Visit to the purchasing office of the state technical colleges.

They are refitting the plasma cutting tables in their workshops and will put out a tender for ball screw torch lifters, the motor-driven slides that carry the torch up and down on the gantry. They want 600 a year, all alike, at one fixed price. To bid, we need a works cost of 450 dollars or less.

**Work.** The working stroke is 100 mm at 100 mm/s, with 5 kg of torch, holder and hose, set in steps of 0.03 mm or finer. The lifter hangs plumb and its cables arrive from above. Students will drive the torch into the sheet until the motor stalls. That must not bend anything or call for realignment. After a stop or a mains failure the torch may creep at 1 mm/s at most, but not drop. The cabinet's stop contactor has spare break contacts.

**Room.** 430 mm along the travel, 145 mm wide, 105 mm out from the gantry. 6 kg at most, so that one technician can hang it.

**What it must fit**
- Gantry: two rows of four M6 threads, rows 114 mm apart, pitch 89 mm.
- Torch holder: four M6 screws on a 25 mm square that stands on its corner.
- Motor: their stock NEMA 23 steppers, 1.8 degrees, 1.2 N m, 8 mm shaft, for 48 V, 2.8 A drivers.
- Home input: 24 V, PNP, normally closed.
- Covers: the colleges fold their own from 1 mm sheet and fix them with M4 screws. The torch must travel with the covers on.

**Surroundings.** Indoors, with metal dust and spatter, worst at the lower end.

**Upkeep.** Wearing parts must be catalogue sizes that more than one supplier sells. Greasing is done on the gantry.

**Our side.** We are a contract machine shop with three-axis mills and no grinding. One fitter builds each lifter by hand.

---

**A torch pushed into the sheet sets the loads**

The normal work is light. With 5 kg of payload and about 1.5 kg of carriage, the weight is 6.5 × 9.81 = 64 N. The step limit picks the screw's lead. A 1.8 degree motor makes 200 steps a turn, so a 10 mm lead gives 0.05 mm and misses. A 5 mm lead gives 0.025 mm and asks 1,200 rpm at 100 mm/s.

The short lead makes a stall hard. When turning, the 1.2 N m motor gives about 1 N m before it slips. At 90% efficiency the thrust is 2π × 0.9 × 1 / 0.005 = 1,131 N, and everything between torch and gantry must carry it. At full speed I estimate 450 N left from the motor, against 270 N to lift and accelerate. Both figures need a test with the colleges' driver.

I take a stock 16 × 5 screw with a flanged SFI 1605 nut, rated 13.5 kN. Its upper end runs in an FK8 unit, a sealed angular contact pair rated 2.1 kN axially. The lower end runs in a sealed 608 bearing that can slide in an FF10 housing, so heat can lengthen the screw. The carriage's weight presses the FK8's flange onto its plate. When the torch pushes on the sheet, the flange pulls on its four M3 screws with 283 N each. The jaw coupling is good for 4 N m.

**Where the motor can go**

Folding the motor back beside the carriage would shorten the lifter. Of 145 mm width, a 56.4 mm motor leaves 88.6. Two size 15 guide blocks at 50 mm centres span 84, so 4.6 mm would remain for covers and for whatever carries the torch round them. Folding it outward leaves 105 − 56.4 = 48.6 mm for base, guides, nut and saddle, and the screw's axis alone stands 51.5 mm up. The motor therefore goes in line, on top where the cables arrive. The whole is 381 mm long, cable gland included.

For guides I weigh round shafts held in the end plates against profile rails on the base. Shafts would take their alignment from plates that need play to enter their seats. Rails take it from the base. At a stall the torch face is 42 mm outside the screw's axis, which gives 1,131 × 0.042 = 47.5 N m, or 24 N m for each of two blocks. The catalogue's static limit is about 100 N m a block. The torch itself stands further out, by a distance that I don't have; 100 mm more would load each block with 80 N m.

**Lining up screw, rails and plates without grinding**

A frame milled from one block would start as 314 × 128 × 80 mm, or 8.7 kg of aluminium, and most of it would become chips. I use a 10 mm base and three upright plates, all 6061-T6, milled and black anodised. A steel base would add about 1.9 kg and take the lifter from 5 to about 7 kg, over the limit.

The seats for plates and rails are milled in one set-up. The plates stand 2 mm deep with 0.12 mm of play across. The seats' corners are R2.5, so each foot has its corners cut 3 mm at 45 degrees. The two outer seats are open at the base's ends, because the end plate's housing must slide along the screw onto its bearing, and the motor's hub into the coupling.

The worst foot is the end plate's. A stall on the lower bumper pushes 50.5 mm above it: 1,131 × 0.0505 = 57 N m. The foot is 15 mm thick between its broken edges, so it stays shut if the screws pull 57 / (0.015 / 6) = 23 kN. Two M6 at 9 kN each would let it open. Four give 36 kN, and I put four in each narrow plate. Their threads start above a 10 mm plain neck, so the screws have length to stretch. The motor plate carries little more than the motor's torque and weight, and has two.

Only one rail lies against a reference wall. The other has 0.5 mm of air on each side, and the carriage sets it. The FK8 has 0.15 mm all round in its plate, so the nut can centre it. Across, the nut also centres the end plate. In height the end plate has no adjustment, and its bore relies on our milling, for which a tolerance has still to be set.

**Getting the torch past the covers**

The torch face has to be outside the covers and the nut inside. A one-piece carriage would close over the guide screws, so I split it into an inner block and a saddle. The side covers start in grooves in the base, step in over a ledge of the block and stand in a slot 8 mm wide. The top cover runs in the gap between block and saddle, 9.5 mm high and 5 mm wide at the sides.

Milling those slots would need undercutting tools on every block. At 600 a year each profile comes to about 43 m, so I have both extruded in 6063-T6, then saw them and mill only the fitting faces and the ends. Two 4 mm dowels carry the stall between the pieces at 1,131 / (2 × 12.6) = 45 MPa.

**Stopping, homing and the cable**

A spring brake would hold the torch, but it costs money and needs its own supply. The weight turns the screw with only 64 × 0.005 × 0.9 / 2π = 0.046 N m. I have the contactor's break contacts short the motor's phases, and the motor then brakes the fall. I estimate 0.4 mm/s of creep.

A flat inductive sensor lies in a pocket of the base. A bolt head under the carriage passes 0.7 mm above it and trips it at home, 3 mm before the upper bumper. The sensor's 3 mm cable enters by the gland, passes through the foot of the bearing plate and lies clamped in a channel. The motor plugs in at its own socket.

**Building it, and taking it apart**

The fitter screws down the reference rail, then the sensor and clamps. He bolts the guide blocks to the inner block, pins on the saddle and slides the carriage onto both rails. He runs it up to each hole of the second rail and tightens that screw beside it. The ball screw and nut follow while no plate blocks the driver, then the bearing plate, the end plate and the FK8. The motor plate comes next, centred by the coupling, then the earth stud and the cable's label.

The price of this compact carriage is service. Two of the guide screws lie under the nut, so a new guide block means lifting off the saddle and drawing the nut out of its bore, then taking off the end plate, whose screws are behind the base. Those M4 screws also have only 3.5 mm of thread in the blocks, and the tightening torque that it bears must be worked out before release.

**Against the tender**

- Stroke 100 mm: met, with 112 mm of travel between the bumpers.
- 5 kg at 100 mm/s: to be tested.
- Steps: met, 0.025 mm against 0.03.
- Stall without damage: to be tested. With the push taken at the torch face, the FK8 has the least bearing margin, 1.13 kN against 2.1. The torch's own reach adds to the guides' load, and we need that figure from the colleges. The blow of the turning rotor, coupling and screw comes on top of the 1.13 kN and is not worked out yet.
- Creep after a stop: to be tested. The driver's maker must say whether it survives the short while still charged; if not, the contacts must close later. With the motor unplugged only friction and its detent torque hold the torch, which may sink onto the lower bumper and catch a hand on the way. A yellow aluminium sign beside the motor, held by two of the motor's screws, therefore says to lower the carriage onto that bumper before the plug is pulled. Whether a sign is enough is a question for the colleges.
- Size: met, 381 × 128 × 93.5 mm in a room of 430 × 145 × 105.
- Mass: met by estimate, about 5 kg of the 6 allowed.
- Gantry, holder and home input: met, with M6 holes in rows 114 mm apart at 89 mm pitch, M6 threads on the 25 mm square, and a 24 V PNP normally closed sensor.
- Motor: partly met. The NEMA 23 flange and 8 mm bore fit, but the colleges must confirm the shaft's flat and the 4-pole socket.
- Travel with covers on: to be tested. The top cover clears the block by only 1 mm at the lower end, and the side covers step in through 2.3 mm of height between the guide screws' heads and the block's feet.
- Dust: to be tested. The screw's bearings are sealed and the end plate's bore is blind.
- Catalogue wearing parts: partly met. The screw is a catalogue size, but it is cut and its ends machined to order. Before we bid, we must ask the colleges whether they accept a screw that several dealers can machine to a drawing.
- Greasing in place: partly met. The nut's nipple needs a side cover off, the carriage at mid-stroke and a slim nozzle, 9.5 mm across at most. The guide blocks' ports are behind plugs and still have to be tried.
- Cost: not costed against the 450 dollars. The separate plates, the extruded carriage, the stock supports and the missing brake serve it. The sum, with the fitter's hours for 600 a year, has to be done before we bid.

design.py (build123d, millimetres) builds the pieces and their assembly, and ends with product, the parts list, where each made piece names the folder of its shop programs. Its other words: bodies: what moves as one, the first standing still; joins: how the copies of a body hold; joints: a tree, each at 0 in the pose drawn; stops: copies that meet at the end of a range; couples: gears, screws, belts and cables; cables: drawn only; order: each copy with the way it comes from, and how far; show: about six seconds of the product at work; stands: false if it is held, hung or bolted down; mounted: what a wall, door or bench holds; in_place: wound, tied or threaded where it sits; carries: the load of its use; yearly: how many are made in a year; spec: the ratings, loads, sizes and flows of such a product; drives: what moves each axis; tools: tool points with their payload; unit: two parts of one bought reducer or screw; tolerances: datums, sizes and fits that matter, by piece. Part 1 of 2:

FILE: design.py
"""Ball screw torch lifter, 100 mm stroke. x runs from the motor end along the travel, z up from the base's underside."""
import math

from build123d import *


STROKE = 100
AXIS_Z = 51.5  # screw and motor axis
EDGE = 0.5  # broken edges and lead-ins
PITCH = {3: 0.5, 4: 0.7, 6: 1}  # metric coarse threads
CLEAR = {3: 3.4, 4: 4.5, 6: 6.6}  # clearance holes
SINK = {3: (6.5, 4), 4: (8, 4.2), 6: (11, 6.4)}  # counterbores: diameter, depth
SOCKET_HEAD = {3: (5.5, 2.5), 4: (7, 3)}  # ISO 4762: head diameter, key
BUTTON_HEAD = {4: (7.6, 2.2, 2.5), 6: (10.5, 3.3, 4)}  # ISO 7380: head diameter, height, key
HEXAGON = {6: (10, 4, 5.2)}  # ISO 4017 and 4032: across flats, head, nut
WASHER = {4: (4.3, 9, 0.8), 6: (6.4, 12, 1.6)}  # ISO 7089: bore, outside, thickness
CORNERS = ((-1, -1), (1, -1), (1, 1), (-1, 1))
DOWEL_D, DOWEL_L = 4, 16  # m6
DOWEL_PRESS, DOWEL_SLIP = 3.98, 4.02  # reamed holes: where the dowel stays, and in the piece that comes off it
DOWEL_POSITION = 0.02  # each hole's zone, across

# Base
BASE_L, BASE_W, BASE_T = STROKE + 214, 128, 10
MOUNT_X, MOUNT_PITCH, MOUNT_ROWS, MOUNT_COUNT = 11, 89, 114, 4  # machine face: M6 socket screws
MOUNT_HOLES = [(MOUNT_X + i * MOUNT_PITCH, s * MOUNT_ROWS / 2) for s in (-1, 1) for i in range(MOUNT_COUNT)]
GROOVE_Y, GROOVE_W, GROOVE_DEEP = 49, 3, 2  # take the edges of the customer's covers
EARTH_AT = (37.5, -57)

# Upright plates: each stands in a seat of the base, which is milled in one set-up with the rails' seats
PLATE_SEAT, PLATE_SEAT_R, PLATE_SEAT_LEAD = 2, 2.5, 0.3  # depth, corner, lead-in
PLAY_ALONG, PLAY_ACROSS = 0.1, 0.12  # of a plate in its seat, before anodising
FOOT_Z = BASE_T - PLATE_SEAT
MOTOR_PLATE_T, MOTOR_PLATE_W, MOTOR_PLATE_H = 18, 100, 70 + PLATE_SEAT
PLATE_T, PLATE_W, PLATE_H = 16, 70, 66 + PLATE_SEAT
BEARING_PLATE_X, END_PLATE_X = 62, BASE_L - PLATE_T
PLATE_CORNER, END_PLATE_CORNER = 0.8, 2  # the end plate's upper corners clear the bends of a cover
PLATE_SEATS = [  # from x, to x, width: the outer two are open at the base's ends, and their plates slide in up to the shoulder
    (-PLATE_SEAT_R - 1, MOTOR_PLATE_T, MOTOR_PLATE_W + PLAY_ACROSS),
    (BEARING_PLATE_X, BEARING_PLATE_X + PLATE_T + PLAY_ALONG, PLATE_W + PLAY_ACROSS),
    (END_PLATE_X, BASE_L + PLATE_SEAT_R + 1, PLATE_W + PLAY_ACROSS)]
FOOT_CORNER, FOOT_CORNER_H = PLATE_SEAT_R + 0.5, PLATE_SEAT + 0.3  # cut off the foot, to past both ends of the seat's round corners
BORE_Z = AXIS_Z - FOOT_Z  # the axis above a plate's foot
FOOT_SINK, FOOT_NECK, FOOT_THREAD = 3.6, 10, 22.5  # the thread begins above a plain neck, which gives the screw length to stretch
MOTOR_FOOT, NARROW_FOOT = (-16, 16), (-29, 0, 14.5, 29)  # y of each screw; three stand on the bumper's side of the cable way
FEET = [(MOTOR_PLATE_T / 2, MOTOR_FOOT), (BEARING_PLATE_X + PLATE_T / 2, NARROW_FOOT), (END_PLATE_X + PLATE_T / 2, NARROW_FOOT)]
FOOT_SCREWS = [(x, y) for x, foot in FEET for y in foot]
# M4 for the customer's 1 mm covers. Side covers lie on the narrow plates' sides; the top cover lies on the motor plate and steps down 4 to the end plate.
COVER_Y, COVER_Z, COVER_THREAD = 29, 35 + PLATE_SEAT, 6
NOTCH_Y, NOTCH_W, NOTCH_H, NOTCH_R = -14.5, 18, 8 + PLATE_SEAT, 3.5  # cable way in the bearing plate's foot
GLAND_Y, GLAND_Z, GLAND_D, GLAND_PITCH = -38, 21, 12, 1.5  # M12 x 1.5 cable entry; its hexagon clears the motor's flange at any angle

BUMPER_D, BUMPER_L, BUMPER_FLOOR, BUMPER_BORE, BUMPER_THREAD = 12, 18, 6, 5.8, 8
BUMPER_Y, HOME_BUMPER_Z, END_BUMPER_Z = 29, 63, 58.5  # the first stands higher, to clear the nut's flange and grease nipple

# Profile rails, size 15, with low blocks (HGL15CA)
RAIL_X, RAIL_L, RAIL_Y = 91, STROKE + 100, 25
RAIL_W, RAIL_H, RAIL_WAIST, RAIL_PITCH, RAIL_END = 15, 15, 11, 60, 10
RAIL_SINK_D, RAIL_SINK, RAIL_CAP_T = 7.5, 5.3, 1.1
RAIL_HOLES = [RAIL_END + i * RAIL_PITCH for i in range(RAIL_L // RAIL_PITCH + 1)]
RAIL_SCREWS = [(RAIL_X + x, s * RAIL_Y) for s in (-1, 1) for x in RAIL_HOLES]
SEAT_DEEP, SEAT_W, SEAT_PAST, SEAT_R = 1, 16, 5, 4.5
# The master rail, at -y, lies against its seat's inner wall. The second has 0.5 of air on both sides and is set by the carriage
SEAT_YS = (RAIL_W / 2 - RAIL_Y - SEAT_W / 2, RAIL_Y)
RAIL_Z = BASE_T - SEAT_DEEP
GUIDE_H, GUIDE_W, GUIDE_GAP, GUIDE_HOLES, GUIDE_THREAD = 24, 34, 4.3, 26, 4
GUIDE_STEEL, GUIDE_CAP, GUIDE_SEAL, GUIDE_PLAY = 39.4, 9, 2, 0.05
END_SCREW_D, END_SCREW_Y, END_SCREW_Z, END_SCREW_IN = 2.5, 12, 12, 4  # two hold each return cap and end seal
PLUG_D, PLUG_Z, PLUG_IN = 4, 19.5, 4  # closes the grease port

# Carriage: both pieces have their origin on the screw's axis, in the face toward the motor
CARRIAGE_X, CARRIAGE_L = 166, 72
BLOCK_UNDER, BLOCK_TOP, BLOCK_HALF = RAIL_Z + GUIDE_H - AXIS_Z, 23.5, 49.5
RIB_UNDER, RIB_HALF = BLOCK_UNDER - 5, RAIL_Y - GUIDE_W / 2  # each guide block lies with its ground side against the rib
LEDGE_HALF, LEDGE_TOP = 44, BLOCK_UNDER + 5
SLOT_IN, SLOT_OUT, SLOT_TOP = PLATE_W / 2 - 2, 41, 6.5  # labyrinth for the side covers, which run 2 clear of its inner wall
FOOT_HALF, FOOT_TOP, FOOT_UNDER = 64, -3, -9.5
PROFILE_R = 0.5
GUIDE_FLOOR = 4.5  # the M4 x 8 stop 0.5 short of the blocks' thread ends, and their button heads pass below the nut's body
GUIDE_SCREWS = [(CARRIAGE_L / 2 + i * GUIDE_HOLES / 2, s * RAIL_Y + j * GUIDE_HOLES / 2) for i in (-1, 1) for s in (-1, 1) for j in (-1, 1)]
NUT_SEAT_D, NUT_SEAT_DEEP = 30, 42  # H7, the pilot of the SFI 1605 nut, bored from the guide seats and the rib
SCREW_WAY, NUT_THREAD = 20, 10
SADDLE_W, SADDLE_H, SADDLE_WALL, SADDLE_R = 127, 45, 9, 2
SADDLE_TOP = FOOT_TOP + SADDLE_H
LEG_Y, LEG_SCREW_X, LEG_THREAD, LEG_DOWEL_IN = 58.5, (12, CARRIAGE_L - 12), 11.5, 10
LEG_SCREWS = [(x, s * LEG_Y) for s in (-1, 1) for x in LEG_SCREW_X]
LEG_DOWELS = [(CARRIAGE_L / 2, s * LEG_Y) for s in (-1, 1)]
TOOL_SQUARE, TOOL_MOUTH = 25, 7  # tool face: four M6 on a square that stands on its corner
TOOL_HOLES = [(CARRIAGE_L / 2 + i * TOOL_SQUARE / math.sqrt(2), j * TOOL_SQUARE / math.sqrt(2)) for i, j in ((1, 0), (0, 1), (-1, 0), (0, -1))]
TRAVEL = (BEARING_PLATE_X + PLATE_T + BUMPER_L - CARRIAGE_X, END_PLATE_X - BUMPER_L - CARRIAGE_L - CARRIAGE_X)
HOME = TRAVEL[0] + 3  # the working stroke begins here, and ends 9 short of the lower bumper

# The two bought screw supports, FK8 and FF10, share one flange and one pilot
FLANGE_SQUARE, FLANGE_D, FLANGE_CIRCLE, FLANGE_THREAD, PILOT_D = 35, 43, 35, 8.5, 28
FLANGE_SCREWS = [(i * FLANGE_CIRCLE / math.sqrt(8), j * FLANGE_CIRCLE / math.sqrt(8)) for i, j in CORNERS]

# Fixed support FK8: an angular contact pair, clamped solid by the lock nut between two collars
FIXED_FLANGE_T, FIXED_L = 9, 23
FIXED_SEAT_D = PILOT_D + 0.3  # the support has room to centre itself on the screw
FIXED_BORE, FIXED_D, FIXED_W = 8, 19, 12
CAP_D, CAP_T, CAP_PITCH = 22, 6, 1  # the threaded ring that clamps the outer rings
SEAL_BORE, SEAL_D, SEAL_W, SEAL_SEAT, SEAL_LIP = 11.5, 16, 3, 3.5, 12.5
LIP_GRIP = 0.4  # on the diameter: the free seal is tighter than its track
SPACER_L, SPACER_BORE = 6, FIXED_BORE + 0.02
FIXED_FLANGE_X = BEARING_PLATE_X - FIXED_FLANGE_T
FIXED_X = FIXED_FLANGE_X + CAP_T

# Floating support FF10: one sealed bearing, free to slide in its housing
FLOAT_FLANGE_T, FLOAT_L = 7, 12
FLOAT_BORE, FLOAT_D, FLOAT_W, FLOAT_SEAT_D = 8, 22, 7, 22.02  # 608-2RS
PILOT_DEEP = 7  # blind in the end plate, which faces the cut
FLOAT_X = END_PLATE_X - FLOAT_FLANGE_T

# Lock nut of the fixed support, M8 x 1
LOCK_SQUARE, LOCK_D, LOCK_T, LOCK_L, LOCK_COLLAR, LOCK_PITCH = 14, 17, 6, 12, 11.5, 1
PAD_SCREW_D, PAD_SCREW_L, PAD_D, PAD_OUT, PAD_IN = 3, 4, 1.4, 0.7, 0.8  # its set screw bears through a brass tip
LOCK_X = FIXED_X - SPACER_L - LOCK_L

# Ball screw 16 x 5, right hand; its origin is the shoulder at the fixed bearing
SCREW_D, LEAD, TRACK_R, TRACK_CENTRE = 16, 5, 1.65, 8.3
SCREW_X = FIXED_X + FIXED_W + SPACER_L
THREAD_L = FLOAT_X - SCREW_X
JOURNAL_L, JOURNAL_THREAD, DRIVE_D, DRIVE_L, DRIVE_FLAT = 37, 14, 6, 14, 11
TAIL_L, CLIP_GROOVE, CLIP_GROOVE_W, CLIP_T = 10, 7.6, 0.9, 0.8  # DIN 471 groove
FLAT_DEEP = 0.5
PHASE = 13

# Ball nut SFI 1605
NUT_D, NUT_BODY, NUT_FLANGE_D, NUT_FLANGE_T, NUT_FLATS, NUT_CIRCLE, NUT_ANGLE, NUT_SINK = 30, 40, 49, 10, 34, 39, 30, 4.5
NUT_SCREWS = [(i * NUT_CIRCLE / 2 * math.cos(math.radians(NUT_ANGLE)), j * NUT_CIRCLE / 2 * math.sin(math.radians(NUT_ANGLE))) for i, j in CORNERS]
WIPER_D, WIPER_T = 22, 3
# The nipple stands 5 from the inner block: it is greased with a slim push-on nozzle, 9.5 across at most, from +y at mid-stroke.
NIPPLE_Y, NIPPLE_THREAD = NUT_FLANGE_D / 2 - 0.5, 5.5  # its spot face on the flange's rim
NIPPLE_HEX, NIPPLE_H = 2.5, 9.5  # its tip runs 1.5 inside a side cover

# Jaw coupling
HUB_D, HUB_L, JAW_L, SPIDER_L, SPIDER_BORE, JAW_BORE, JAW_ANGLE = 30, 11, 11, 12, 11, 16, 45
COUPLING_X = 2.5
SCREW_HUB_X = COUPLING_X + 2 * HUB_L + SPIDER_L
HUB_SCREW_AT, HUB_SCREW_L = HUB_L / 2, 10  # each set screw bears on a flat

# Stepper motor, NEMA 23; its origin is the flange's face
MOTOR_S, MOTOR_L, MOTOR_FLANGE, MOTOR_FRONT, MOTOR_REAR, MOTOR_NOTCH = 56.4, 55, 5, 12, 10, 17.5
MOTOR_HOLES, MOTOR_PILOT, MOTOR_PILOT_H, MOTOR_SEAT = 47.14, 38.1, 1.6, 38.15
MOTOR_SCREWS = [(i * MOTOR_HOLES / 2, j * MOTOR_HOLES / 2) for i, j in CORNERS]
MOTOR_THREAD = 11
SHAFT_D, SHAFT_L, SHAFT_FLAT = 8, 21, 15
STACK_L = MOTOR_L - MOTOR_FRONT - MOTOR_REAR
ROTOR_D, YOKE_BORE, POLE_W, COIL_END = 30, 46, 5, 3
MOTOR_BEARING_D, MOTOR_BEARING_W = 16, 5  # 688
SOCKET_BACK, SOCKET_L, SOCKET_W, SOCKET_H, SOCKET_PITCH = 3, 15, 26, 7, 3.96
NECK_W, NECK_H, NECK_FLARE = 16, 2.5, 1.5  # the socket's neck
SIGN_IN, SIGN_OUT, SIGN_H, SIGN_T, SIGN_R = 19.5, 49, 56, 1, 1.5  # warning beside the motor, under the heads of its two screws at +y

# Home sensor and its cable
# It lies midway between the guide blocks, whose steel passes 5.8 from its face: more than three times its range of 1.5.
SENSOR_X, SENSOR_L, SENSOR_W, SENSOR_T = 140, 25, 10, 6
SENSOR_SCREW_X, SENSOR_FACE_X, SENSOR_FACE_D, SENSOR_GAP, SENSOR_LEAD_Y = 147, 160, 5, 0.7, -2.5
SENSOR_TRIP = HEXAGON[6][0] / 2  # it is damped while the target's head covers the centre of its face
POCKET_DEEP, POCKET_R, POCKET_PAST, POCKET_W = 4, 3.5, 5, SENSOR_W + 0.4
WAY_X, WAY_L, WAY_Y, WAY_W = 135, 14, -5, 15  # where the cable turns into the pocket
CHANNEL_X, CHANNEL_Y, CHANNEL_W = BEARING_PLATE_X + PLATE_T / 2, -9, 7  # the cable lies in it, under the carriage
CHANNEL_DEEP = 2.5  # the clamps squeeze the cable by a sixth
SENSOR_Z = BASE_T - POCKET_DEEP
TARGET_X = SENSOR_FACE_X + SENSOR_TRIP - CARRIAGE_X - HOME  # on the carriage: it trips at home and holds until 7 mm into the bumper, twice as far as a stall goes
CABLE_D = 3
CLAMP_X, CLAMP_W, CLAMP_T, CLAMP_BACK, CLAMP_REACH, CLAMP_R = (84, 122.5), 10, 2.5, 5, 14, 1.5
GLAND_FLATS, GLAND_HEX, GLAND_NUT_AT, GLAND_NUT_L, GLAND_L = 18, 6, 8, 18, 67
GLAND_THREAD, GLAND_NECK_D, GLAND_NECK_END, GLAND_SEAL_D, GLAND_SEAL_L, GLAND_SQUEEZE = 8, 14, 17, 10, 6, 1
LABEL_AT, LABEL_ALONG, LABEL_UP, LABEL_W, LABEL_L = (52, -27, 18.5), (12, 7, -3), (0, 2, 3), 12, 19

UP = (Align.CENTER, Align.CENTER, Align.MIN)
DOWN = (Align.CENTER, Align.CENTER, Align.MAX)


def facing(origin, outward):
    """The place of a hole's mouth or a screw's head, in a face that looks outward."""
    return Plane(origin=origin, z_dir=outward).location


def plain_hole(d, depth):
    Cylinder(d / 2, depth, align=DOWN, mode=Mode.SUBTRACT)


def lead_in(d, size=EDGE):
    Cone(d / 2 - size, d / 2 + size, 2 * size, align=DOWN, mode=Mode.SUBTRACT)


def tapped_hole(d, depth):
    """A blind thread, drilled three pitches deeper."""
    plain_hole(d, depth)
    plain_hole(d - PITCH[d], depth + 3 * PITCH[d])


def sunk_hole(d, depth, sink=None):
    """A clearance hole with the counterbore for a socket head, or one that is sink deep."""
    plain_hole(CLEAR[d], depth)
    plain_hole(SINK[d][0], sink or SINK[d][1])


def dowel_hole(depth):
    plain_hole(DOWEL_SLIP, depth + 1)
    plain_hole(DOWEL_D - 0.2, depth + 2.5)
    lead_in(DOWEL_SLIP, 0.3)


def turned(*outline):
    """A body of revolution about z from its (radius, z) outline."""
    with BuildPart() as body:
        with BuildSketch(Plane.XZ):
            Polygon(*outline, align=None)
        revolve(axis=Axis.Z)
    return body.part


# ---------------------------------------------------------------- pieces that the shop makes

def make_base():
    with BuildPart() as base:
        Box(BASE_L, BASE_W, BASE_T, align=(Align.MIN, Align.CENTER, Align.MIN))
        chamfer(base.edges().filter_by(Axis.Z), PLATE_CORNER)
        chamfer(base.faces().filter_by(Axis.Z).edges(), EDGE)
        top = Plane.XY.offset(BASE_T)
        for start, end, wide in PLATE_SEATS:
            for grow, deep, taper in ((0, PLATE_SEAT, 0), (PLATE_SEAT_LEAD, PLATE_SEAT_LEAD, 45)):  # the seat, then its lead-in
                with BuildSketch(top):
                    with Locations(((start + end) / 2, 0)):
                        RectangleRounded(end - start + 2 * grow, wide + 2 * grow, PLATE_SEAT_R + grow)
                extrude(amount=-deep, taper=taper, mode=Mode.SUBTRACT)
        with BuildSketch(top):  # cover grooves, from the motor plate out through the far end
            with Locations(*[(MOTOR_PLATE_T + BASE_L / 2, s * GROOVE_Y) for s in (-1, 1)]):
                SlotCenterToCenter(BASE_L, GROOVE_W)
        extrude(amount=-GROOVE_DEEP, mode=Mode.SUBTRACT)
        with BuildSketch(top):  # rail seats
            with Locations(*[(RAIL_X + RAIL_L / 2, y) for y in SEAT_YS]):
                RectangleRounded(RAIL_L + 2 * SEAT_PAST, SEAT_W, SEAT_R)
        extrude(amount=-SEAT_DEEP, mode=Mode.SUBTRACT)
        with BuildSketch(top):  # sensor pocket with its cable way
            with Locations((SENSOR_X + SENSOR_L / 2, 0)):
                RectangleRounded(SENSOR_L + 2 * POCKET_PAST, POCKET_W, POCKET_R)
            with Locations((WAY_X, WAY_Y)):
                RectangleRounded(WAY_L, WAY_W, POCKET_R)
        extrude(amount=-POCKET_DEEP, mode=Mode.SUBTRACT)
        with BuildSketch(top):  # cable channel
            SlotCenterPoint(((CHANNEL_X + WAY_X) / 2, CHANNEL_Y), (WAY_X, CHANNEL_Y), CHANNEL_W)
        extrude(amount=-CHANNEL_DEEP, mode=Mode.SUBTRACT)
        with Locations(*[(x, y, BASE_T) for x, y in MOUNT_HOLES]):
            sunk_hole(6, BASE_T)
        with Locations(*[(x, y, BASE_T) for x, y in [*RAIL_SCREWS, (SENSOR_SCREW_X, 0)]]):
            plain_hole(4, BASE_T)
        with Locations(*[(x, 0, BASE_T) for x in CLAMP_X]):
            plain_hole(3, BASE_T)
        with Locations((*EARTH_AT, BASE_T)):
            plain_hole(6, BASE_T)
        with Locations(*[facing((x, y, 0), (0, 0, -1)) for x, y in FOOT_SCREWS]):
            sunk_hole(6, BASE_T, FOOT_SINK)
    return base.part


def upright_plate(thick, wide, high, foot, top_corner=PLATE_CORNER):
    """What the three plates share: the origin is the middle of the foot's edge on the motor side."""
    with BuildPart() as plate:
        Box(thick, wide, high, align=(Align.MIN, Align.CENTER, Align.MIN))
        chamfer(plate.edges().filter_by(Axis.X).group_by(Axis.Z)[0], PLATE_CORNER)
        chamfer(plate.edges().filter_by(Axis.X).group_by(Axis.Z)[-1], top_corner)
        chamfer(plate.faces().filter_by(Axis.X).edges(), EDGE)
        with BuildSketch():
            with Locations(*[((1 + i) * thick / 2, j * wide / 2) for i, j in CORNERS]):
                RegularPolygon(FOOT_CORNER, 4)
        extrude(amount=FOOT_CORNER_H, mode=Mode.SUBTRACT)
        with Locations(*[facing((thick / 2, y, 0), (0, 0, -1)) for y in foot]):
            tapped_hole(6, FOOT_THREAD)
            plain_hole(CLEAR[6], FOOT_NECK)
    return plate.part


def make_motor_plate():
    with BuildPart() as plate:
        add(upright_plate(MOTOR_PLATE_T, MOTOR_PLATE_W, MOTOR_PLATE_H, MOTOR_FOOT))
        with Locations(facing((0, 0, BORE_Z), (-1, 0, 0)), facing((MOTOR_PLATE_T, 0, BORE_Z), (1, 0, 0))):
            plain_hole(MOTOR_SEAT, MOTOR_PLATE_T / 2)  # NEMA 23 pilot; the coupling turns in it
            lead_in(MOTOR_SEAT)
        with Locations(*[facing((0, y, BORE_Z + z), (-1, 0, 0)) for y, z in MOTOR_SCREWS]):
            tapped_hole(4, MOTOR_THREAD)
        with Locations(facing((0, GLAND_Y, GLAND_Z - FOOT_Z), (-1, 0, 0)), facing((MOTOR_PLATE_T, GLAND_Y, GLAND_Z - FOOT_Z), (1, 0, 0))):
            plain_hole(GLAND_D, MOTOR_PLATE_T / 2)
            lead_in(GLAND_D)
        with Locations(*[(MOTOR_PLATE_T / 2, s * COVER_Y, MOTOR_PLATE_H) for s in (-1, 1)]):
            tapped_hole(4, COVER_THREAD)
    return plate.part


def narrow_plate(bumper_side, bumper_z, top_corner):
    """What bearing plate and end plate share: threads for a flange, a bumper and the side covers."""
    with BuildPart() as plate:
        add(upright_plate(PLATE_T, PLATE_W, PLATE_H, NARROW_FOOT, top_corner))
        with Locations(*[facing((0, y, BORE_Z + z), (-1, 0, 0)) for y, z in FLANGE_SCREWS]):
            tapped_hole(3, FLANGE_THREAD)
        with Locations(facing((PLATE_T * (bumper_side > 0), BUMPER_Y, bumper_z - FOOT_Z), (bumper_side, 0, 0))):
            tapped_hole(3, BUMPER_THREAD)
        with Locations(*[facing((PLATE_T / 2, s * PLATE_W / 2, COVER_Z), (0, s, 0)) for s in (-1, 1)]):
            tapped_hole(4, COVER_THREAD)
    return plate.part


def make_bearing_plate():
    with BuildPart() as plate:
        add(narrow_plate(1, HOME_BUMPER_Z, PLATE_CORNER))
        with Locations(facing((0, 0, BORE_Z), (-1, 0, 0)), facing((PLATE_T, 0, BORE_Z), (1, 0, 0))):
            plain_hole(FIXED_SEAT_D, PLATE_T / 2)  # for the FK8 support
            lead_in(FIXED_SEAT_D)
        with BuildSketch(Plane.YZ):
            with Locations((NOTCH_Y, 0)):
                RectangleRounded(NOTCH_W, 2 * NOTCH_H, NOTCH_R)
        extrude(amount=PLATE_T, mode=Mode.SUBTRACT)
    return plate.part


def make_end_plate():
    with BuildPart() as plate:
        add(narrow_plate(-1, END_BUMPER_Z, END_PLATE_CORNER))
        with Locations(facing((0, 0, BORE_Z), (-1, 0, 0))):
            plain_hole(PILOT_D, PILOT_DEEP)  # H7 for the FF10 support
            lead_in(PILOT_D)
        with Locations(*[(PLATE_T / 2, s * COVER_Y, PLATE_H) for s in (-1, 1)]):
            tapped_hole(4, COVER_THREAD)
    return plate.part


def block_section(stock=0):
    """Corners (y, z) of the inner block's extrusion; stock lies on the faces that are milled to fit."""
    half = [
        (RIB_HALF + stock, RIB_UNDER), (RIB_HALF + stock, BLOCK_UNDER - stock), (LEDGE_HALF, BLOCK_UNDER - stock), (LEDGE_HALF, LEDGE_TOP),
        (SLOT_IN, LEDGE_TOP), (SLOT_IN, SLOT_TOP), (SLOT_OUT, SLOT_TOP), (SLOT_OUT, FOOT_TOP), (BLOCK_HALF, FOOT_UNDER),
        (FOOT_HALF, FOOT_UNDER), (FOOT_HALF, FOOT_TOP + stock), (BLOCK_HALF, FOOT_TOP + stock), (BLOCK_HALF, BLOCK_TOP)]
    return half + [(-y, z) for y, z in half[::-1]]


def make_inner_block():
    with BuildPart() as block:
        with BuildSketch(Plane.YZ) as section:
            Polygon(*block_section(), align=None)
            fillet([v for v in section.vertices() if v.Y > BLOCK_UNDER + 0.1 and abs(v.Y - FOOT_TOP) > 0.1], PROFILE_R)
        extrude(amount=CARRIAGE_L)
        with Locations(facing((0, 0, 0), (-1, 0, 0))):
            plain_hole(NUT_SEAT_D, NUT_SEAT_DEEP)
            lead_in(NUT_SEAT_D)
            plain_hole(SCREW_WAY, CARRIAGE_L)
        with Locations(*[facing((0, y, z), (-1, 0, 0)) for y, z in NUT_SCREWS]):
            tapped_hole(4, NUT_THREAD)
        with Locations(*[(x, y, BLOCK_TOP) for x, y in GUIDE_SCREWS]):
            plain_hole(CLEAR[4], BLOCK_TOP - BLOCK_UNDER)
            plain_hole(SINK[4][0], BLOCK_TOP - BLOCK_UNDER - GUIDE_FLOOR)
        with Locations(*[facing((x, y, FOOT_UNDER), (0, 0, -1)) for x, y in LEG_SCREWS]):
            sunk_hole(4, FOOT_TOP - FOOT_UNDER)
        with Locations(*[facing((x, y, FOOT_UNDER), (0, 0, -1)) for x, y in LEG_DOWELS]):
            plain_hole(DOWEL_PRESS, FOOT_TOP - FOOT_UNDER)
            lead_in(DOWEL_PRESS, 0.3)
        with Locations(facing((TARGET_X, 0, RIB_UNDER), (0, 0, -1))):
            plain_hole(6, -RIB_UNDER)
    return block.part


def saddle_section(stock=0):
    """Corners (y, z) of the saddle's channel; stock lies on the tool face and under the legs."""
    outer, inner = SADDLE_W / 2, SADDLE_W / 2 - SADDLE_WALL
    half = [(inner, SADDLE_TOP - SADDLE_WALL), (inner, FOOT_TOP - stock), (outer, FOOT_TOP - stock), (outer, SADDLE_TOP + stock)]
    return half + [(-y, z) for y, z in half[::-1]]


def make_saddle():
    with BuildPart() as saddle:
        with BuildSketch(Plane.YZ) as section:
            Polygon(*saddle_section(), align=None)
            fillet(section.vertices().group_by(Axis.Y)[-1], SADDLE_R)
            fillet(section.vertices().group_by(Axis.Y)[1], PROFILE_R)
        extrude(amount=CARRIAGE_L)
        with Locations(*[(x, y, SADDLE_TOP) for x, y in TOOL_HOLES]):
            plain_hole(6, SADDLE_WALL)
            lead_in(6, (TOOL_MOUTH - 6) / 2)
        with Locations(*[facing((x, y, FOOT_TOP), (0, 0, -1)) for x, y in LEG_SCREWS]):
            tapped_hole(4, LEG_THREAD)
        with Locations(*[facing((x, y, FOOT_TOP), (0, 0, -1)) for x, y in LEG_DOWELS]):
            dowel_hole(LEG_DOWEL_IN)
    return saddle.part


def make_cable_clamp():
    """Bridges the cable channel; the origin is under its screw."""
    with BuildPart() as clamp:
        with BuildSketch():
            with Locations((0, (CLAMP_BACK - CLAMP_REACH) / 2)):
                RectangleRounded(CLAMP_W, CLAMP_BACK + CLAMP_REACH, CLAMP_R)
            Circle(CLEAR[3] / 2, mode=Mode.SUBTRACT)
        extrude(amount=CLAMP_T)
    return clamp.part


# ---------------------------------------------------------------- bought: ball screw and its supports

def support_housing(flange_t, long):
    """A disc with four flats and four sunk M3 holes, and its pilot; the outer face lies on z = 0, the body above."""
    with BuildPart() as housing:
        Cylinder(FLANGE_D / 2, flange_t, align=UP)
        chamfer(housing.edges().filter_by(GeomType.CIRCLE), EDGE)
        Box(FLANGE_SQUARE, FLANGE_SQUARE, flange_t, align=UP, mode=Mode.INTERSECT)
        Cylinder(PILOT_D / 2 - 0.01, long, align=UP)  # g6
        chamfer(housing.faces().sort_by(Axis.Z)[-1].edges(), EDGE)
        with Locations(*[facing((x, y, 0), (0, 0, -1)) for x, y in FLANGE_SCREWS]):
            sunk_hole(3, flange_t)
    return housing.part


def make_fixed_flange():
    with BuildPart() as flange:
        add(support_housing(FIXED_FLANGE_T, FIXED_L))
        with Locations(facing((0, 0, 0), (0, 0, -1))):
            plain_hole(CAP_D, CAP_T + 1)
            plain_hole(FIXED_D, CAP_T + FIXED_W)
            plain_hole(SEAL_D, CAP_T + FIXED_W + SEAL_SEAT)
            plain_hole(SEAL_LIP, FIXED_L)
    return flange.part


def make_bearing_cap():
    with BuildPart() as cap:
        add(ring(SEAL_LIP, CAP_D, CAP_T, 0.3))
        with Locations((0, 0, CAP_T)):
            plain_hole(SEAL_D, SEAL_SEAT)
        with Locations(*[facing((0, s * (SEAL_LIP + CAP_D) / 4, 0), (0, 0, -1)) for s in (-1, 1)]):  # for a pin spanner
            plain_hole(2, 1.5)
    return cap.part


def make_floating_flange():
    with BuildPart() as flange:
        add(support_housing(FLOAT_FLANGE_T, FLOAT_L))
        with Locations(facing((0, 0, 0), (0, 0, -1))):
            plain_hole(FLOAT_SEAT_D, FLOAT_L)
            lead_in(FLOAT_SEAT_D)
    return flange.part


def make_spacer():
    """Bears on the inner ring alone; the seal's lip runs on it."""
    return ring(SPACER_BORE, SEAL_BORE, SPACER_L, 0.3)


def make_lock_nut():
    with BuildPart() as nut:
        Cylinder(LOCK_D / 2, LOCK_T, align=UP)
        chamfer(nut.edges().filter_by(GeomType.CIRCLE), EDGE)
        with Locations(Rotation(0, 0, 45)):
            Box(LOCK_SQUARE, LOCK_SQUARE, LOCK_T, align=UP, mode=Mode.INTERSECT)
        Cylinder(LOCK_COLLAR / 2, LOCK_L, align=UP)
        chamfer(nut.faces().sort_by(Axis.Z)[-1].edges(), 0.3)
        Hole(FIXED_BORE / 2)
        with Locations(facing((-LOCK_D / 2, 0, LOCK_T / 2), (-1, 0, 0))):  # set screw, in a corner
            plain_hole(PAD_SCREW_D, LOCK_D / 2)
    return nut.part


def make_ball_screw():
    r, j, d, t = SCREW_D / 2, FIXED_BORE / 2, DRIVE_D / 2, FLOAT_BORE / 2
    relief, drive_end, groove = JOURNAL_THREAD - JOURNAL_L, -JOURNAL_L - DRIVE_L, THREAD_L + FLOAT_W
    with BuildPart() as track:  # one turn of the ball track
        with BuildLine() as path:
            Helix(LEAD, LEAD, TRACK_CENTRE)
        with BuildSketch(Plane.XZ):
            with Locations((TRACK_CENTRE, 0)):
                Circle(TRACK_R)
        sweep(path=path.line, is_frenet=True)
    with BuildPart() as screw:
        add(turned((0, drive_end), (d - EDGE, drive_end), (d, drive_end + EDGE), (d, -JOURNAL_L), (j - EDGE, -JOURNAL_L), (j, EDGE - JOURNAL_L),
                   (j, relief), (j - 0.7, relief), (j - 0.7, relief + 1.5), (j, relief + 1.5), (j, 0), (r, 0), (r, THREAD_L), (t, THREAD_L),
                   (t, groove), (CLIP_GROOVE / 2, groove), (CLIP_GROOVE / 2, groove + CLIP_GROOVE_W), (t, groove + CLIP_GROOVE_W),
                   (t, THREAD_L + TAIL_L - EDGE), (t - EDGE, THREAD_L + TAIL_L), (0, THREAD_L + TAIL_L)))
        with Locations((FLAT_DEEP - d, 0, drive_end)):  # flat for the coupling's set screw
            Box(d, DRIVE_D, DRIVE_FLAT, align=(Align.MAX, Align.CENTER, Align.MIN), mode=Mode.SUBTRACT)
        with Locations(*[(0, 0, (turn - 1) * LEAD) for turn in range(int(THREAD_L / LEAD) + 3)]):
            add(track.part, mode=Mode.SUBTRACT)
    return screw.part


def make_ball_nut():
    """The flange's seat lies on z = 0, the body above; the flats face along x."""
    with BuildPart() as nut:
        Cylinder(NUT_FLANGE_D / 2, NUT_FLANGE_T, align=DOWN)
        Box(NUT_FLATS, NUT_FLANGE_D, NUT_FLANGE_T, align=DOWN, mode=Mode.INTERSECT)
        chamfer(nut.faces().sort_by(Axis.Z)[0].edges(), EDGE)
        Cylinder(NUT_D / 2 - 0.01, NUT_BODY, align=UP)  # g6
        chamfer(nut.faces().sort_by(Axis.Z)[-1].edges(), 0.8)
        Hole(SCREW_D / 2 + 0.2)
        with Locations(facing((0, 0, -NUT_FLANGE_T), (0, 0, -1)), Location((0, 0, NUT_BODY))):
            plain_hole(WIPER_D, WIPER_T)
        with Locations(*[facing((-z, y, -NUT_FLANGE_T), (0, 0, -1)) for y, z in NUT_SCREWS]):
            sunk_hole(4, NUT_FLANGE_T, NUT_SINK)
        with Locations(facing((0, NIPPLE_Y, -NUT_FLANGE_T / 2), (0, 1, 0))):  # grease port, M6
            Cylinder(4.2, 1, align=UP, mode=Mode.SUBTRACT)
            plain_hole(6, NIPPLE_THREAD + 1.5)
            plain_hole(2, NIPPLE_Y)
        with Locations(facing((-NUT_FLATS / 2, 0, -NUT_FLANGE_T / 2), (-1, 0, 0))):  # pin of the wiper
            plain_hole(2, 1.5)
    return nut.part


def ring(bore, outside, wide, edge=0.0):
    with BuildPart() as part:
        Cylinder(outside / 2, wide, align=UP)
        Hole(bore / 2)
        if edge:
            chamfer(part.edges().filter_by(GeomType.CIRCLE), edge)
    return part.part


def make_wiper():
    return ring(SCREW_D + 0.2, WIPER_D, WIPER_T, 0.3)


def inner_ring(bore, outside, wide):
    return ring(bore, bore + 0.32 * (outside - bore), wide, 0.3)


def outer_ring(bore, outside, wide):
    with BuildPart() as part:
        add(ring(bore + 0.32 * (outside - bore) + 0.2, outside, wide, 0.3))
        with Locations(facing((0, 0, 0), (0, 0, -1)), Location((0, 0, wide))):
            plain_hole(outside - 0.28 * (outside - bore), 0.5)
    return part.part


def make_shaft_seal():
    inner, outer = (SEAL_BORE - LIP_GRIP) / 2, SEAL_D / 2
    return turned((inner + 0.6, 0), (outer, 0), (outer, SEAL_W), (outer - 0.7, SEAL_W), (outer - 0.7, 1), (inner + 1.2, 1),
                  (inner + 0.7, SEAL_W - 0.4), (inner, SEAL_W - 0.4), (inner, SEAL_W - 1))


def make_circlip():
    inner, band, lug, lug_w, gap, hole = CLIP_GROOVE / 2, 1.5, 3.2, 2.4, 1.8, 1.2  # DIN 471, 8 x 0.8
    across = (gap + lug_w) / 2
    with BuildPart() as clip:
        with BuildSketch():
            with Locations((0, 0.2 * band)):
                Circle(inner + 0.8 * band)
            with Locations((-across, -0.6 * inner), (across, -0.6 * inner)):
                Rectangle(lug_w, inner + lug, align=(Align.CENTER, Align.MAX))
            Circle(inner + lug, mode=Mode.INTERSECT)
            Circle(inner, mode=Mode.SUBTRACT)
            Rectangle(gap, inner + 2 * lug, align=(Align.CENTER, Align.MAX), mode=Mode.SUBTRACT)
            down = math.sqrt((inner + lug - hole) ** 2 - across**2)
            with Locations((-across, -down), (across, -down)):
                Circle(hole / 2, mode=Mode.SUBTRACT)
        extrude(amount=CLIP_T)
    return clip.part


def make_grease_nipple():
    with BuildPart() as nipple:  # DIN 71412 A, M6
        add(turned((0, -NIPPLE_THREAD), (2.4, -NIPPLE_THREAD), (3, 0.6 - NIPPLE_THREAD), (3, NIPPLE_HEX), (2.45, 3.4), (2.45, 4.8), (3.25, 5.8), (3.25, 6.9),
                   (1.6, NIPPLE_H), (0, NIPPLE_H)))
        with BuildSketch():
            RegularPolygon(3.5, 6, major_radius=False)
        extrude(amount=NIPPLE_HEX)
        Hole(0.9)
    return nipple.part


# ---------------------------------------------------------------- bought: guides

def rail_section(play=0.0):
    w, n, h = RAIL_W / 2 + play, RAIL_WAIST / 2 + play, RAIL_H
    half = [(w, -play), (w, 0.3 * h), (n, 0.45 * h), (n, 0.6 * h), (w, 0.75 * h), (w, 0.85 * h), (w - 0.15 * h, h + play)]
    with BuildSketch(Plane.YZ) as section:
        Polygon(*half, *[(-y, z) for y, z in half[::-1]], align=None)
    return section.sketch


def make_rail():
    with BuildPart() as rail:
        extrude(rail_section(), amount=RAIL_L, dir=(1, 0, 0))
        with Locations(*[(x, 0, RAIL_H) for x in RAIL_HOLES]):
            plain_hole(CLEAR[4], RAIL_H)
            plain_hole(RAIL_SINK_D, RAIL_SINK)
    return rail.part


def make_rail_cap():
    r = RAIL_SINK_D / 2 + 0.02  # sold at 7.65 across, drawn as it sits once driven in
    return turned((0, 0), (r, 0), (r, 0.3 - RAIL_CAP_T), (r - 0.3, -RAIL_CAP_T), (0, -RAIL_CAP_T))


def guide_slice(start, long, inset, play):
    """A length of the guide block round its rail; the origin is under the block's middle, on the rail's seat."""
    with BuildPart() as part:
        with Locations((start, 0, GUIDE_GAP)):
            Box(long, GUIDE_W - 2 * inset, GUIDE_H - GUIDE_GAP - inset, align=(Align.MIN, Align.CENTER, Align.MIN))
        chamfer(part.edges().filter_by(Axis.X), EDGE + inset)
        extrude(rail_section(play), amount=CARRIAGE_L, both=True, mode=Mode.SUBTRACT)
    return part.part


def make_guide_block():
    with BuildPart() as block:
        add(guide_slice(-GUIDE_STEEL / 2, GUIDE_STEEL, 0, GUIDE_PLAY))
        with Locations((0, 0, GUIDE_H)), GridLocations(GUIDE_HOLES, GUIDE_HOLES, 2, 2):
            plain_hole(4, GUIDE_THREAD)
        with Locations(*[facing((i * GUIDE_STEEL / 2, j * END_SCREW_Y, END_SCREW_Z), (i, 0, 0)) for i in (-1, 1) for j in (-1, 1)]):
            plain_hole(END_SCREW_D, END_SCREW_IN + 1)
    return block.part


def guide_end(start, long, inset, play):
    with BuildPart() as part:
        add(guide_slice(start, long, inset, play))
        with Locations(*[facing((start + long, s * END_SCREW_Y, END_SCREW_Z), (1, 0, 0)) for s in (-1, 1)]):
            plain_hole(END_SCREW_D + 0.2, long)
        with Locations(facing((start + long, 0, PLUG_Z), (1, 0, 0))):
            plain_hole(PLUG_D, PLUG_IN + 1)
    return part.part


def make_guide_return_cap():
    return guide_end(GUIDE_STEEL / 2, GUIDE_CAP, 0.4, 0.3)


def make_guide_end_seal():
    return guide_end(GUIDE_STEEL / 2 + GUIDE_CAP, GUIDE_SEAL, 0.5, 0.1)


def guide_end_screw(d, long, head, high):
    with BuildPart() as screw:
        Cylinder(head / 2, high, align=UP)
        chamfer(screw.faces().sort_by(Axis.Z)[-1].edges(), 0.4)
        add(shank(d, long))
        with BuildSketch(Plane.XY.offset(high)):
            RegularPolygon(1, 6, major_radius=False)
        extrude(amount=-1.2, mode=Mode.SUBTRACT)
    return screw.part


# ---------------------------------------------------------------- bought: motor and coupling

def motor_section():
    """The square with a notch at each corner for the screw heads."""
    with BuildSketch() as section:
        Rectangle(MOTOR_S, 2 * MOTOR_NOTCH)
        Rectangle(2 * MOTOR_NOTCH, MOTOR_S)
        fillet(section.vertices().sort_by_distance((0, 0, 0))[:4], 4)
        fillet([v for v in section.vertices() if max(abs(v.X), abs(v.Y)) > MOTOR_S / 2 - 0.1], 1.5)
    return section.sketch


def make_motor_front_cap():
    with BuildPart() as cap:
        extrude(motor_section(), amount=-MOTOR_FRONT)
        with BuildSketch():
            RectangleRounded(MOTOR_S, MOTOR_S, 4)
        extrude(amount=-MOTOR_FLANGE)
        Cylinder(MOTOR_PILOT / 2, MOTOR_PILOT_H, align=UP)
        with Locations(*MOTOR_SCREWS):
            plain_hole(5.1, MOTOR_FLANGE)
        with Locations((-MOTOR_S / 2, 2 - MOTOR_NOTCH, -MOTOR_FLANGE / 2)):  # pry notch
            Box(3, 6, 2, mode=Mode.SUBTRACT)
        with Locations(facing((0, 0, -MOTOR_FRONT), (0, 0, -1))):
            plain_hole(YOKE_BORE, COIL_END + 1)
            plain_hole(MOTOR_BEARING_D, COIL_END + 1 + MOTOR_BEARING_W)
            plain_hole(SHAFT_D + 1, MOTOR_FRONT + MOTOR_PILOT_H)
    return cap.part


def make_motor_stator():
    with BuildPart() as stator:
        extrude(motor_section(), amount=STACK_L)
        Hole(YOKE_BORE / 2)
        with PolarLocations(0, 4):  # four poles
            Box(YOKE_BORE + 2, POLE_W, STACK_L, align=UP)
        Hole(ROTOR_D / 2 + 0.2)
    return stator.part


def make_motor_winding():
    with BuildPart() as winding:
        with Locations((0, 0, -COIL_END)):
            add(ring(ROTOR_D + 4, YOKE_BORE - 1, STACK_L + 2 * COIL_END, 1))
        with PolarLocations(0, 4):
            Box(YOKE_BORE + 2, POLE_W, STACK_L, align=UP, mode=Mode.SUBTRACT)
    return winding.part


def make_motor_rear_cap():
    with BuildPart() as cap:
        extrude(motor_section(), amount=-MOTOR_REAR)
        chamfer(cap.faces().sort_by(Axis.Z)[0].edges(), EDGE)
        plain_hole(YOKE_BORE, COIL_END + 1)
        plain_hole(MOTOR_BEARING_D, COIL_END + 1 + MOTOR_BEARING_W)
        with BuildSketch():  # takes the socket's neck and the phase leads
            half = [(0, NECK_W / 2), (MOTOR_S / 2 - NECK_H, NECK_W / 2), (MOTOR_S / 2 - NECK_H, NECK_W / 2 + NECK_FLARE), (MOTOR_S / 2, NECK_W / 2)]
            Polygon(*[(x, -y) for x, y in half], *half[::-1], align=None)
        extrude(amount=-COIL_END - 1, mode=Mode.SUBTRACT)
    return cap.part


def make_motor_rotor():
    s, r, front, back = SHAFT_D / 2, ROTOR_D / 2, -MOTOR_FRONT, MOTOR_REAR - MOTOR_L
    middle, room = (front + back) / 2, COIL_END + 1
    with BuildPart() as rotor:  # shaft, two cups and the magnet between them
        add(turned((0, SHAFT_L), (s - EDGE, SHAFT_L), (s, SHAFT_L - EDGE), (s, front + room - 0.1), (s + 1, front + room - 0.1), (s + 1, front),
                   (r, front), (r, middle + 1.5), (r - 1.5, middle + 1.5), (r - 1.5, middle - 1.5), (r, middle - 1.5), (r, back), (s + 1, back),
                   (s + 1, back - room + 0.1), (s, back - room + 0.1), (s, back - room - MOTOR_BEARING_W + 0.5), (0, back - room - MOTOR_BEARING_W + 0.5)))
        with Locations((FLAT_DEEP - s, 0, SHAFT_L)):
            Box(s, SHAFT_D, SHAFT_FLAT, align=(Align.MAX, Align.CENTER, Align.MAX), mode=Mode.SUBTRACT)
    return rotor.part


def make_motor_bearing():
    return ring(SHAFT_D + 0.04, MOTOR_BEARING_D, MOTOR_BEARING_W, 0.2)


def make_motor_socket():
    """A keyed four-pole socket under the rear cap, open to the rear. Its dovetail neck is shut in between cap and stator."""
    with BuildPart() as socket:
        Box(SOCKET_L, SOCKET_W, SOCKET_H, align=(Align.MIN, Align.CENTER, Align.MAX))
        chamfer(socket.edges().filter_by(Axis.X).group_by(Axis.Z)[0], 1)
        with BuildSketch(Plane.YZ.offset(MOTOR_REAR - SOCKET_BACK)):
            Polygon((-NECK_W / 2, 0), (NECK_W / 2, 0), (NECK_W / 2 + NECK_FLARE, NECK_H), (-NECK_W / 2 - NECK_FLARE, NECK_H), align=None)
        extrude(amount=-COIL_END - 1)
        with BuildSketch(Plane.YZ):
            with Locations((0, -SOCKET_H / 2)):
                Rectangle(SOCKET_W - 6, SOCKET_H - 3)
                with Locations((SOCKET_W / 2 - 3, 1)):
                    Rectangle(2, 2)  # the key
                with GridLocations(SOCKET_PITCH, 1, 4, 1):
                    Rectangle(1.1, 1.1, mode=Mode.SUBTRACT)  # the pins
        extrude(amount=SOCKET_L / 2, mode=Mode.SUBTRACT)
    return socket.part


def jaw_sketch(angles):
    with BuildSketch() as jaws:
        reach = HUB_D * math.tan(math.radians(JAW_ANGLE / 2))
        for angle in angles:
            Polygon((0, 0), (HUB_D, -reach), (HUB_D, reach), align=None, rotation=angle)
        Circle(HUB_D / 2, mode=Mode.INTERSECT)
        Circle(JAW_BORE / 2, mode=Mode.SUBTRACT)
    return jaws.sketch


def coupling_hub(bore, jaw_angles):
    """Its back lies on z = 0, the jaws point up, and the set screw comes from -x."""
    with BuildPart() as hub:
        Cylinder(HUB_D / 2, HUB_L, align=UP)
        Hole(bore / 2 + 0.01)
        chamfer(hub.faces().sort_by(Axis.Z)[0].edges(), EDGE)
        extrude(Plane.XY.offset(HUB_L) * jaw_sketch(jaw_angles), amount=JAW_L, dir=(0, 0, 1))
        with Locations(facing((-HUB_D / 2, 0, HUB_SCREW_AT), (-1, 0, 0))):
            plain_hole(4, HUB_D / 2)
    return hub.part


def make_motor_hub():
    return coupling_hub(SHAFT_D, (JAW_ANGLE, 180 + JAW_ANGLE))


def make_screw_hub():
    return coupling_hub(DRIVE_D, (JAW_ANGLE, 180 + JAW_ANGLE))


def make_spider():
    with BuildPart() as spider:
        add(ring(SPIDER_BORE, HUB_D - 0.4, SPIDER_L))
        extrude(jaw_sketch([JAW_ANGLE + 90 * i for i in range(4)]), amount=SPIDER_L, dir=(0, 0, 1), mode=Mode.SUBTRACT)
    return spider.part


# ---------------------------------------------------------------- bought: fittings

def make_bumper():
    with BuildPart() as bumper:
        Cylinder(BUMPER_D / 2, BUMPER_L, align=UP)
        fillet(bumper.faces().sort_by(Axis.Z)[-1].edges(), 0.8)
        with Locations((0, 0, BUMPER_L)):
            plain_hole(3.2, BUMPER_L)
            plain_hole(BUMPER_BORE, BUMPER_L - BUMPER_FLOOR)
    return bumper.part


def hexagon(flats, start, high):
    with BuildPart() as part:
        with Locations((0, 0, start)):
            Cylinder(0.58 * flats, high, align=UP)
        chamfer(part.edges().filter_by(GeomType.CIRCLE), 0.07 * flats)
        with BuildSketch(Plane.XY.offset(start)):
            RegularPolygon(flats / 2, 6, major_radius=False)
        extrude(amount=high, mode=Mode.INTERSECT)
    return part.part


def make_gland_body():
    """Its shoulder lies on z = 0 and its entry thread points to -z."""
    r, neck, shoulder = GLAND_D / 2, GLAND_NECK_D / 2, GLAND_FLATS / 2
    with BuildPart() as body:
        add(turned((0, -GLAND_THREAD), (r - 0.7, -GLAND_THREAD), (r, 0.7 - GLAND_THREAD), (r, 0), (shoulder, 0), (shoulder, 1), (neck, 1), (neck, GLAND_NECK_END), (0, GLAND_NECK_END)))
        add(hexagon(GLAND_FLATS, 1, GLAND_HEX - 1))
        Hole(CABLE_D)
    return body.part


def make_gland_seal():
    return ring(CABLE_D, GLAND_SEAL_D, GLAND_SEAL_L)

def make_gland_spiral():
    """The cap nut, which squeezes the seal onto the cable, with its spiral bend guard."""
    r, nose, collar = GLAND_FLATS / 2 - 0.2, GLAND_NUT_AT + GLAND_NUT_L, GLAND_L - 6
    pitch, coil_r, wire, taper, collar_r = 6.2, 6, 2, 2, 7
    with BuildPart() as coil:
        with BuildLine() as path:
            Helix(pitch, collar - nose + 2 * wire + 0.4, coil_r, center=(0, 0, nose - wire - 0.2), cone_angle=-taper)
        with BuildSketch(Plane(origin=path.line @ 0, z_dir=path.line % 0)):
            Circle(wire)
        sweep(path=path.line, is_frenet=True)
    with BuildPart() as guard:
        add(turned((0, GLAND_NUT_AT), (r, GLAND_NUT_AT), (r, nose - 1.5), (r - EDGE, nose), (0, nose)))
        add(hexagon(GLAND_FLATS, GLAND_NUT_AT + 1, 11))
        add(coil.part)
        add(turned((0, collar), (collar_r, collar), (collar_r, GLAND_L - 1), (collar_r - 1, GLAND_L), (0, GLAND_L)))
        with Locations(facing((0, 0, 0), (0, 0, -1))):
            plain_hole(GLAND_NECK_D, GLAND_NECK_END + 1)
            plain_hole(GLAND_SEAL_D + 2, GLAND_NECK_END + GLAND_SEAL_L - GLAND_SQUEEZE)
            plain_hole(CABLE_D + 2, GLAND_L)
    return guard.part


def make_home_sensor():
    """A flat sensor that looks up; the origin is under the middle of its cable end."""
    with BuildPart() as sensor:
        Box(SENSOR_L, SENSOR_W, SENSOR_T, align=(Align.MIN, Align.CENTER, Align.MIN))
        fillet(sensor.edges().filter_by(Axis.Z), 1)
        with BuildSketch(Plane.XY.offset(SENSOR_T)):  # the slot sets the home point
            with Locations((SENSOR_SCREW_X - SENSOR_X, 0)):
                SlotCenterToCenter(2, 4.3)
        extrude(amount=-SENSOR_T, mode=Mode.SUBTRACT)
        with Locations((SENSOR_FACE_X - SENSOR_X, 0, SENSOR_T)):
            plain_hole(SENSOR_FACE_D, 0.2)
    return sensor.part


def make_warning_sign():
    """Stands beside the motor, with an ear in each of two notches; the origin is on the motor's axis."""
    with BuildPart() as sign:
        with BuildSketch(Plane.YZ):
            with Locations(((SIGN_IN + SIGN_OUT) / 2, 0)):
                RectangleRounded(SIGN_OUT - SIGN_IN, SIGN_H, SIGN_R)
            with Locations((SIGN_IN, 0)):  # room for the motor's body
                RectangleRounded(2 * (MOTOR_S / 2 + 1 - SIGN_IN), 2 * MOTOR_NOTCH + 3, 1, mode=Mode.SUBTRACT)
            with Locations(*[(y, z) for y, z in MOTOR_SCREWS if y > 0]):
                Circle(CLEAR[4] / 2, mode=Mode.SUBTRACT)
        extrude(amount=SIGN_T)
    return sign.part


def make_cable_label():
    """A foil flag wrapped round the cable, which runs along z."""
    with BuildPart() as label:
        with BuildSketch():
            Circle(CABLE_D / 2 + 0.3)
            Rectangle(LABEL_L, 0.4, align=(Align.MIN, Align.CENTER))
            Circle(CABLE_D / 2 + 0.05, mode=Mode.SUBTRACT)
        extrude(amount=LABEL_W / 2, both=True)
    return label.part


# ---------------------------------------------------------------- bought: fasteners

def shank(d, long):
    tip = 0.12 * d
    return turned((0, 0), (d / 2, 0), (d / 2, tip - long), (d / 2 - tip, -long), (0, -long))


def socket_screw(d, long):
    head, key = SOCKET_HEAD[d]
    with BuildPart() as screw:
        Cylinder(head / 2, d, align=UP)
        chamfer(screw.faces().sort_by(Axis.Z)[-1].edges(), 0.09 * d)
        add(shank(d, long))
        with BuildSketch(Plane.XY.offset(d)):
            RegularPolygon(key / 2, 6, major_radius=False)
        extrude(amount=-0.55 * d, mode=Mode.SUBTRACT)
    return screw.part


def button_screw(d, long):
    head, high, key = BUTTON_HEAD[d]
    rim, crown = (head / 2, 0.15 * high), (0.2 * head, high)
    with BuildPart() as screw:
        with BuildSketch(Plane.XZ):
            with BuildLine():
                Polyline(crown, (0, high), (0, 0), (head / 2, 0), rim)
                ThreePointArc(rim, (0.45 * head, 0.4 * high), crown)
            make_face()
        revolve(axis=Axis.Z)
        add(shank(d, long))
        with BuildSketch(Plane.XY.offset(high)):
            RegularPolygon(key / 2, 6, major_radius=False)
        extrude(amount=-0.6 * high, mode=Mode.SUBTRACT)
    return screw.part


def set_screw(d, long):
    with BuildPart() as screw:
        add(shank(d, long))
        with BuildSketch():
            RegularPolygon(d / 4, 6, major_radius=False)
        extrude(amount=-d / 2, mode=Mode.SUBTRACT)
    return screw.part


def make_lock_nut_set_screw():
    with BuildPart() as screw:
        with Locations((0, 0, PAD_OUT)):
            Cylinder(PAD_SCREW_D / 2, PAD_SCREW_L - PAD_OUT, align=UP)
        chamfer(screw.edges().filter_by(GeomType.CIRCLE), 0.3)
        with Locations((0, 0, PAD_OUT)):
            Cylinder(PAD_D / 2, PAD_IN, align=UP, mode=Mode.SUBTRACT)
        with BuildSketch(Plane.XY.offset(PAD_SCREW_L)):
            RegularPolygon(PAD_SCREW_D / 4, 6, major_radius=False)
        extrude(amount=-1.2, mode=Mode.SUBTRACT)
    return screw.part


def make_lock_nut_pad():
    with BuildPart() as pad:
        Cylinder(PAD_D / 2, PAD_OUT + PAD_IN, align=UP)
        chamfer(pad.edges().sort_by(Axis.Z)[0], 0.08 * PAD_D)
    return pad.part


def hexagon_bolt(d, long):
    with BuildPart() as bolt:
        add(hexagon(HEXAGON[d][0], 0, HEXAGON[d][1]))
        add(shank(d, long))
    return bolt.part


def hexagon_nut(d):
    with BuildPart() as nut:
        add(hexagon(HEXAGON[d][0], 0, HEXAGON[d][2]))
        Hole(d / 2)
    return nut.part


def make_spring_washer():
    outside, bore, thick = 11.8, 6.1, WASHER[6][2]  # DIN 127 B, M6, pressed flat
    with BuildPart() as washer:
        add(ring(bore, outside, thick))
        with Locations(Location((outside / 2, 0, thick / 2), (30, 0, 0))):
            Box(outside / 2, 0.4, 4 * thick, mode=Mode.SUBTRACT)
    return washer.part


def make_dowel():
    r = DOWEL_D / 2 + 0.006
    return turned((0, 0), (r - 0.2, 0), (r, 0.6), (r, DOWEL_L - 0.6), (r - 0.2, DOWEL_L), (0, DOWEL_L))


# ---------------------------------------------------------------- places

def on_axis(x, turn=0, way=1):
    """A piece's z along the screw (or against it), its -x up and then turned about the screw."""
    return Location((x, 0, AXIS_Z), (turn, 0, 0)) * Rotation(0, 90, 0) * Rotation(0 if way > 0 else 180, 0, 0)


def radial(x, radius):
    """A place on the set screws' line, on the turning body."""
    return Location((x, 0, AXIS_Z), (PHASE, 0, 0)) * Location((0, 0, radius))


def on_carriage(x=0, y=0, z=0, turn=(0, 0, 0)):
    return Location((CARRIAGE_X + x, y, AXIS_Z + z), turn)


TO_MOTOR, TO_END, TO_FLOOR = (0, -90, 0), (0, 90, 0), (180, 0, 0)
GUIDES = [Location((CARRIAGE_X + CARRIAGE_L / 2, s * RAIL_Y, RAIL_Z)) for s in (-1, 1)]
GUIDE_ENDS = [guide * Rotation(0, 0, turn) for guide in GUIDES for turn in (180, 0)]
SEAL_FACE = GUIDE_STEEL / 2 + GUIDE_CAP + GUIDE_SEAL
END_SCREW_L = GUIDE_SEAL + GUIDE_CAP + END_SCREW_IN
GLAND = Location((0, GLAND_Y, GLAND_Z), TO_MOTOR) * Rotation(0, 0, 30)
STATOR_X = MOTOR_REAR - MOTOR_L
EARTH_Z = BASE_T + HEXAGON[6][2]  # top of the stud's lock nut
TARGET_Z = SENSOR_Z + SENSOR_T + SENSOR_GAP + HEXAGON[6][1] - AXIS_Z

if __name__ == "__main__":
    m3x8, m3x10, m3x12, m4x12, m4x14, m4x16 = (socket_screw(*size) for size in ((3, 8), (3, 10), (3, 12), (4, 12), (4, 14), (4, 16)))
    button_m4x8, button_m6x25 = button_screw(4, 8), button_screw(6, 25)
    rail, rail_cap, guide_block, return_cap, end_seal = make_rail(), make_rail_cap(), make_guide_block(), make_guide_return_cap(), make_guide_end_seal()
    dowel, spacer, seal, wiper, bumper, clamp = make_dowel(), make_spacer(), make_shaft_seal(), make_wiper(), make_bumper(), make_cable_clamp()
    motor_bearing, hub_screw, earth_washer = make_motor_bearing(), set_screw(4, HUB_SCREW_L), ring(*WASHER[6])
    grease_plug, end_seal_screw = guide_end_screw(PLUG_D, GUIDE_SEAL + PLUG_IN, 5, 3), guide_end_screw(END_SCREW_D, END_SCREW_L, 4.5, 1.3)
    assembly = Compound(children=[
        Location((0, 0, 0)) * make_base(),  # Base-1
        Location((0, 0, FOOT_Z)) * make_motor_plate(),  # Motor plate-1
        Location((BEARING_PLATE_X, 0, FOOT_Z)) * make_bearing_plate(),  # Bearing plate-1
        Location((END_PLATE_X, 0, FOOT_Z)) * make_end_plate(),  # End plate-1
        *[Location((x, y, FOOT_SINK), TO_FLOOR) * button_m6x25 for x, y in FOOT_SCREWS],  # Plate screw
        *[Location((RAIL_X, s * RAIL_Y, RAIL_Z)) * rail for s in (-1, 1)],  # Rail
        *[Location((x, y, RAIL_Z + RAIL_H - RAIL_SINK)) * m4x16 for x, y in RAIL_SCREWS],  # Rail screw
        *[Location((x, y, RAIL_Z + RAIL_H)) * rail_cap for x, y in RAIL_SCREWS],  # Rail cap
        *[guide * guide_block for guide in GUIDES],  # Guide block
        *[end * return_cap for end in GUIDE_ENDS],  # Guide return cap
        *[end * end_seal for end in GUIDE_ENDS],  # Guide end seal
        *[end * Location((SEAL_FACE, 0, PLUG_Z), TO_END) * grease_plug for end in GUIDE_ENDS],  # Guide grease plug
        *[end * Location((SEAL_FACE, s * END_SCREW_Y, END_SCREW_Z), TO_END) * end_seal_screw for end in GUIDE_ENDS for s in (-1, 1)],  # Guide seal screw
        on_carriage() * make_inner_block(),  # Inner block-1
        *[on_carriage(x, y, BLOCK_UNDER + GUIDE_FLOOR) * button_m4x8 for x, y in GUIDE_SCREWS],  # Guide screw
        on_carriage() * make_saddle(),  # Saddle-1
        *[on_carriage(x, y, FOOT_UNDER + SINK[4][1], TO_FLOOR) * m4x12 for x, y in LEG_SCREWS],  # Saddle screw
        *[on_carriage(x, y, FOOT_TOP + LEG_DOWEL_IN - DOWEL_L) * dowel for x, y in LEG_DOWELS],  # Saddle dowel
        on_carriage(TARGET_X, 0, TARGET_Z, TO_FLOOR) * hexagon_bolt(6, 20),  # Home target-1
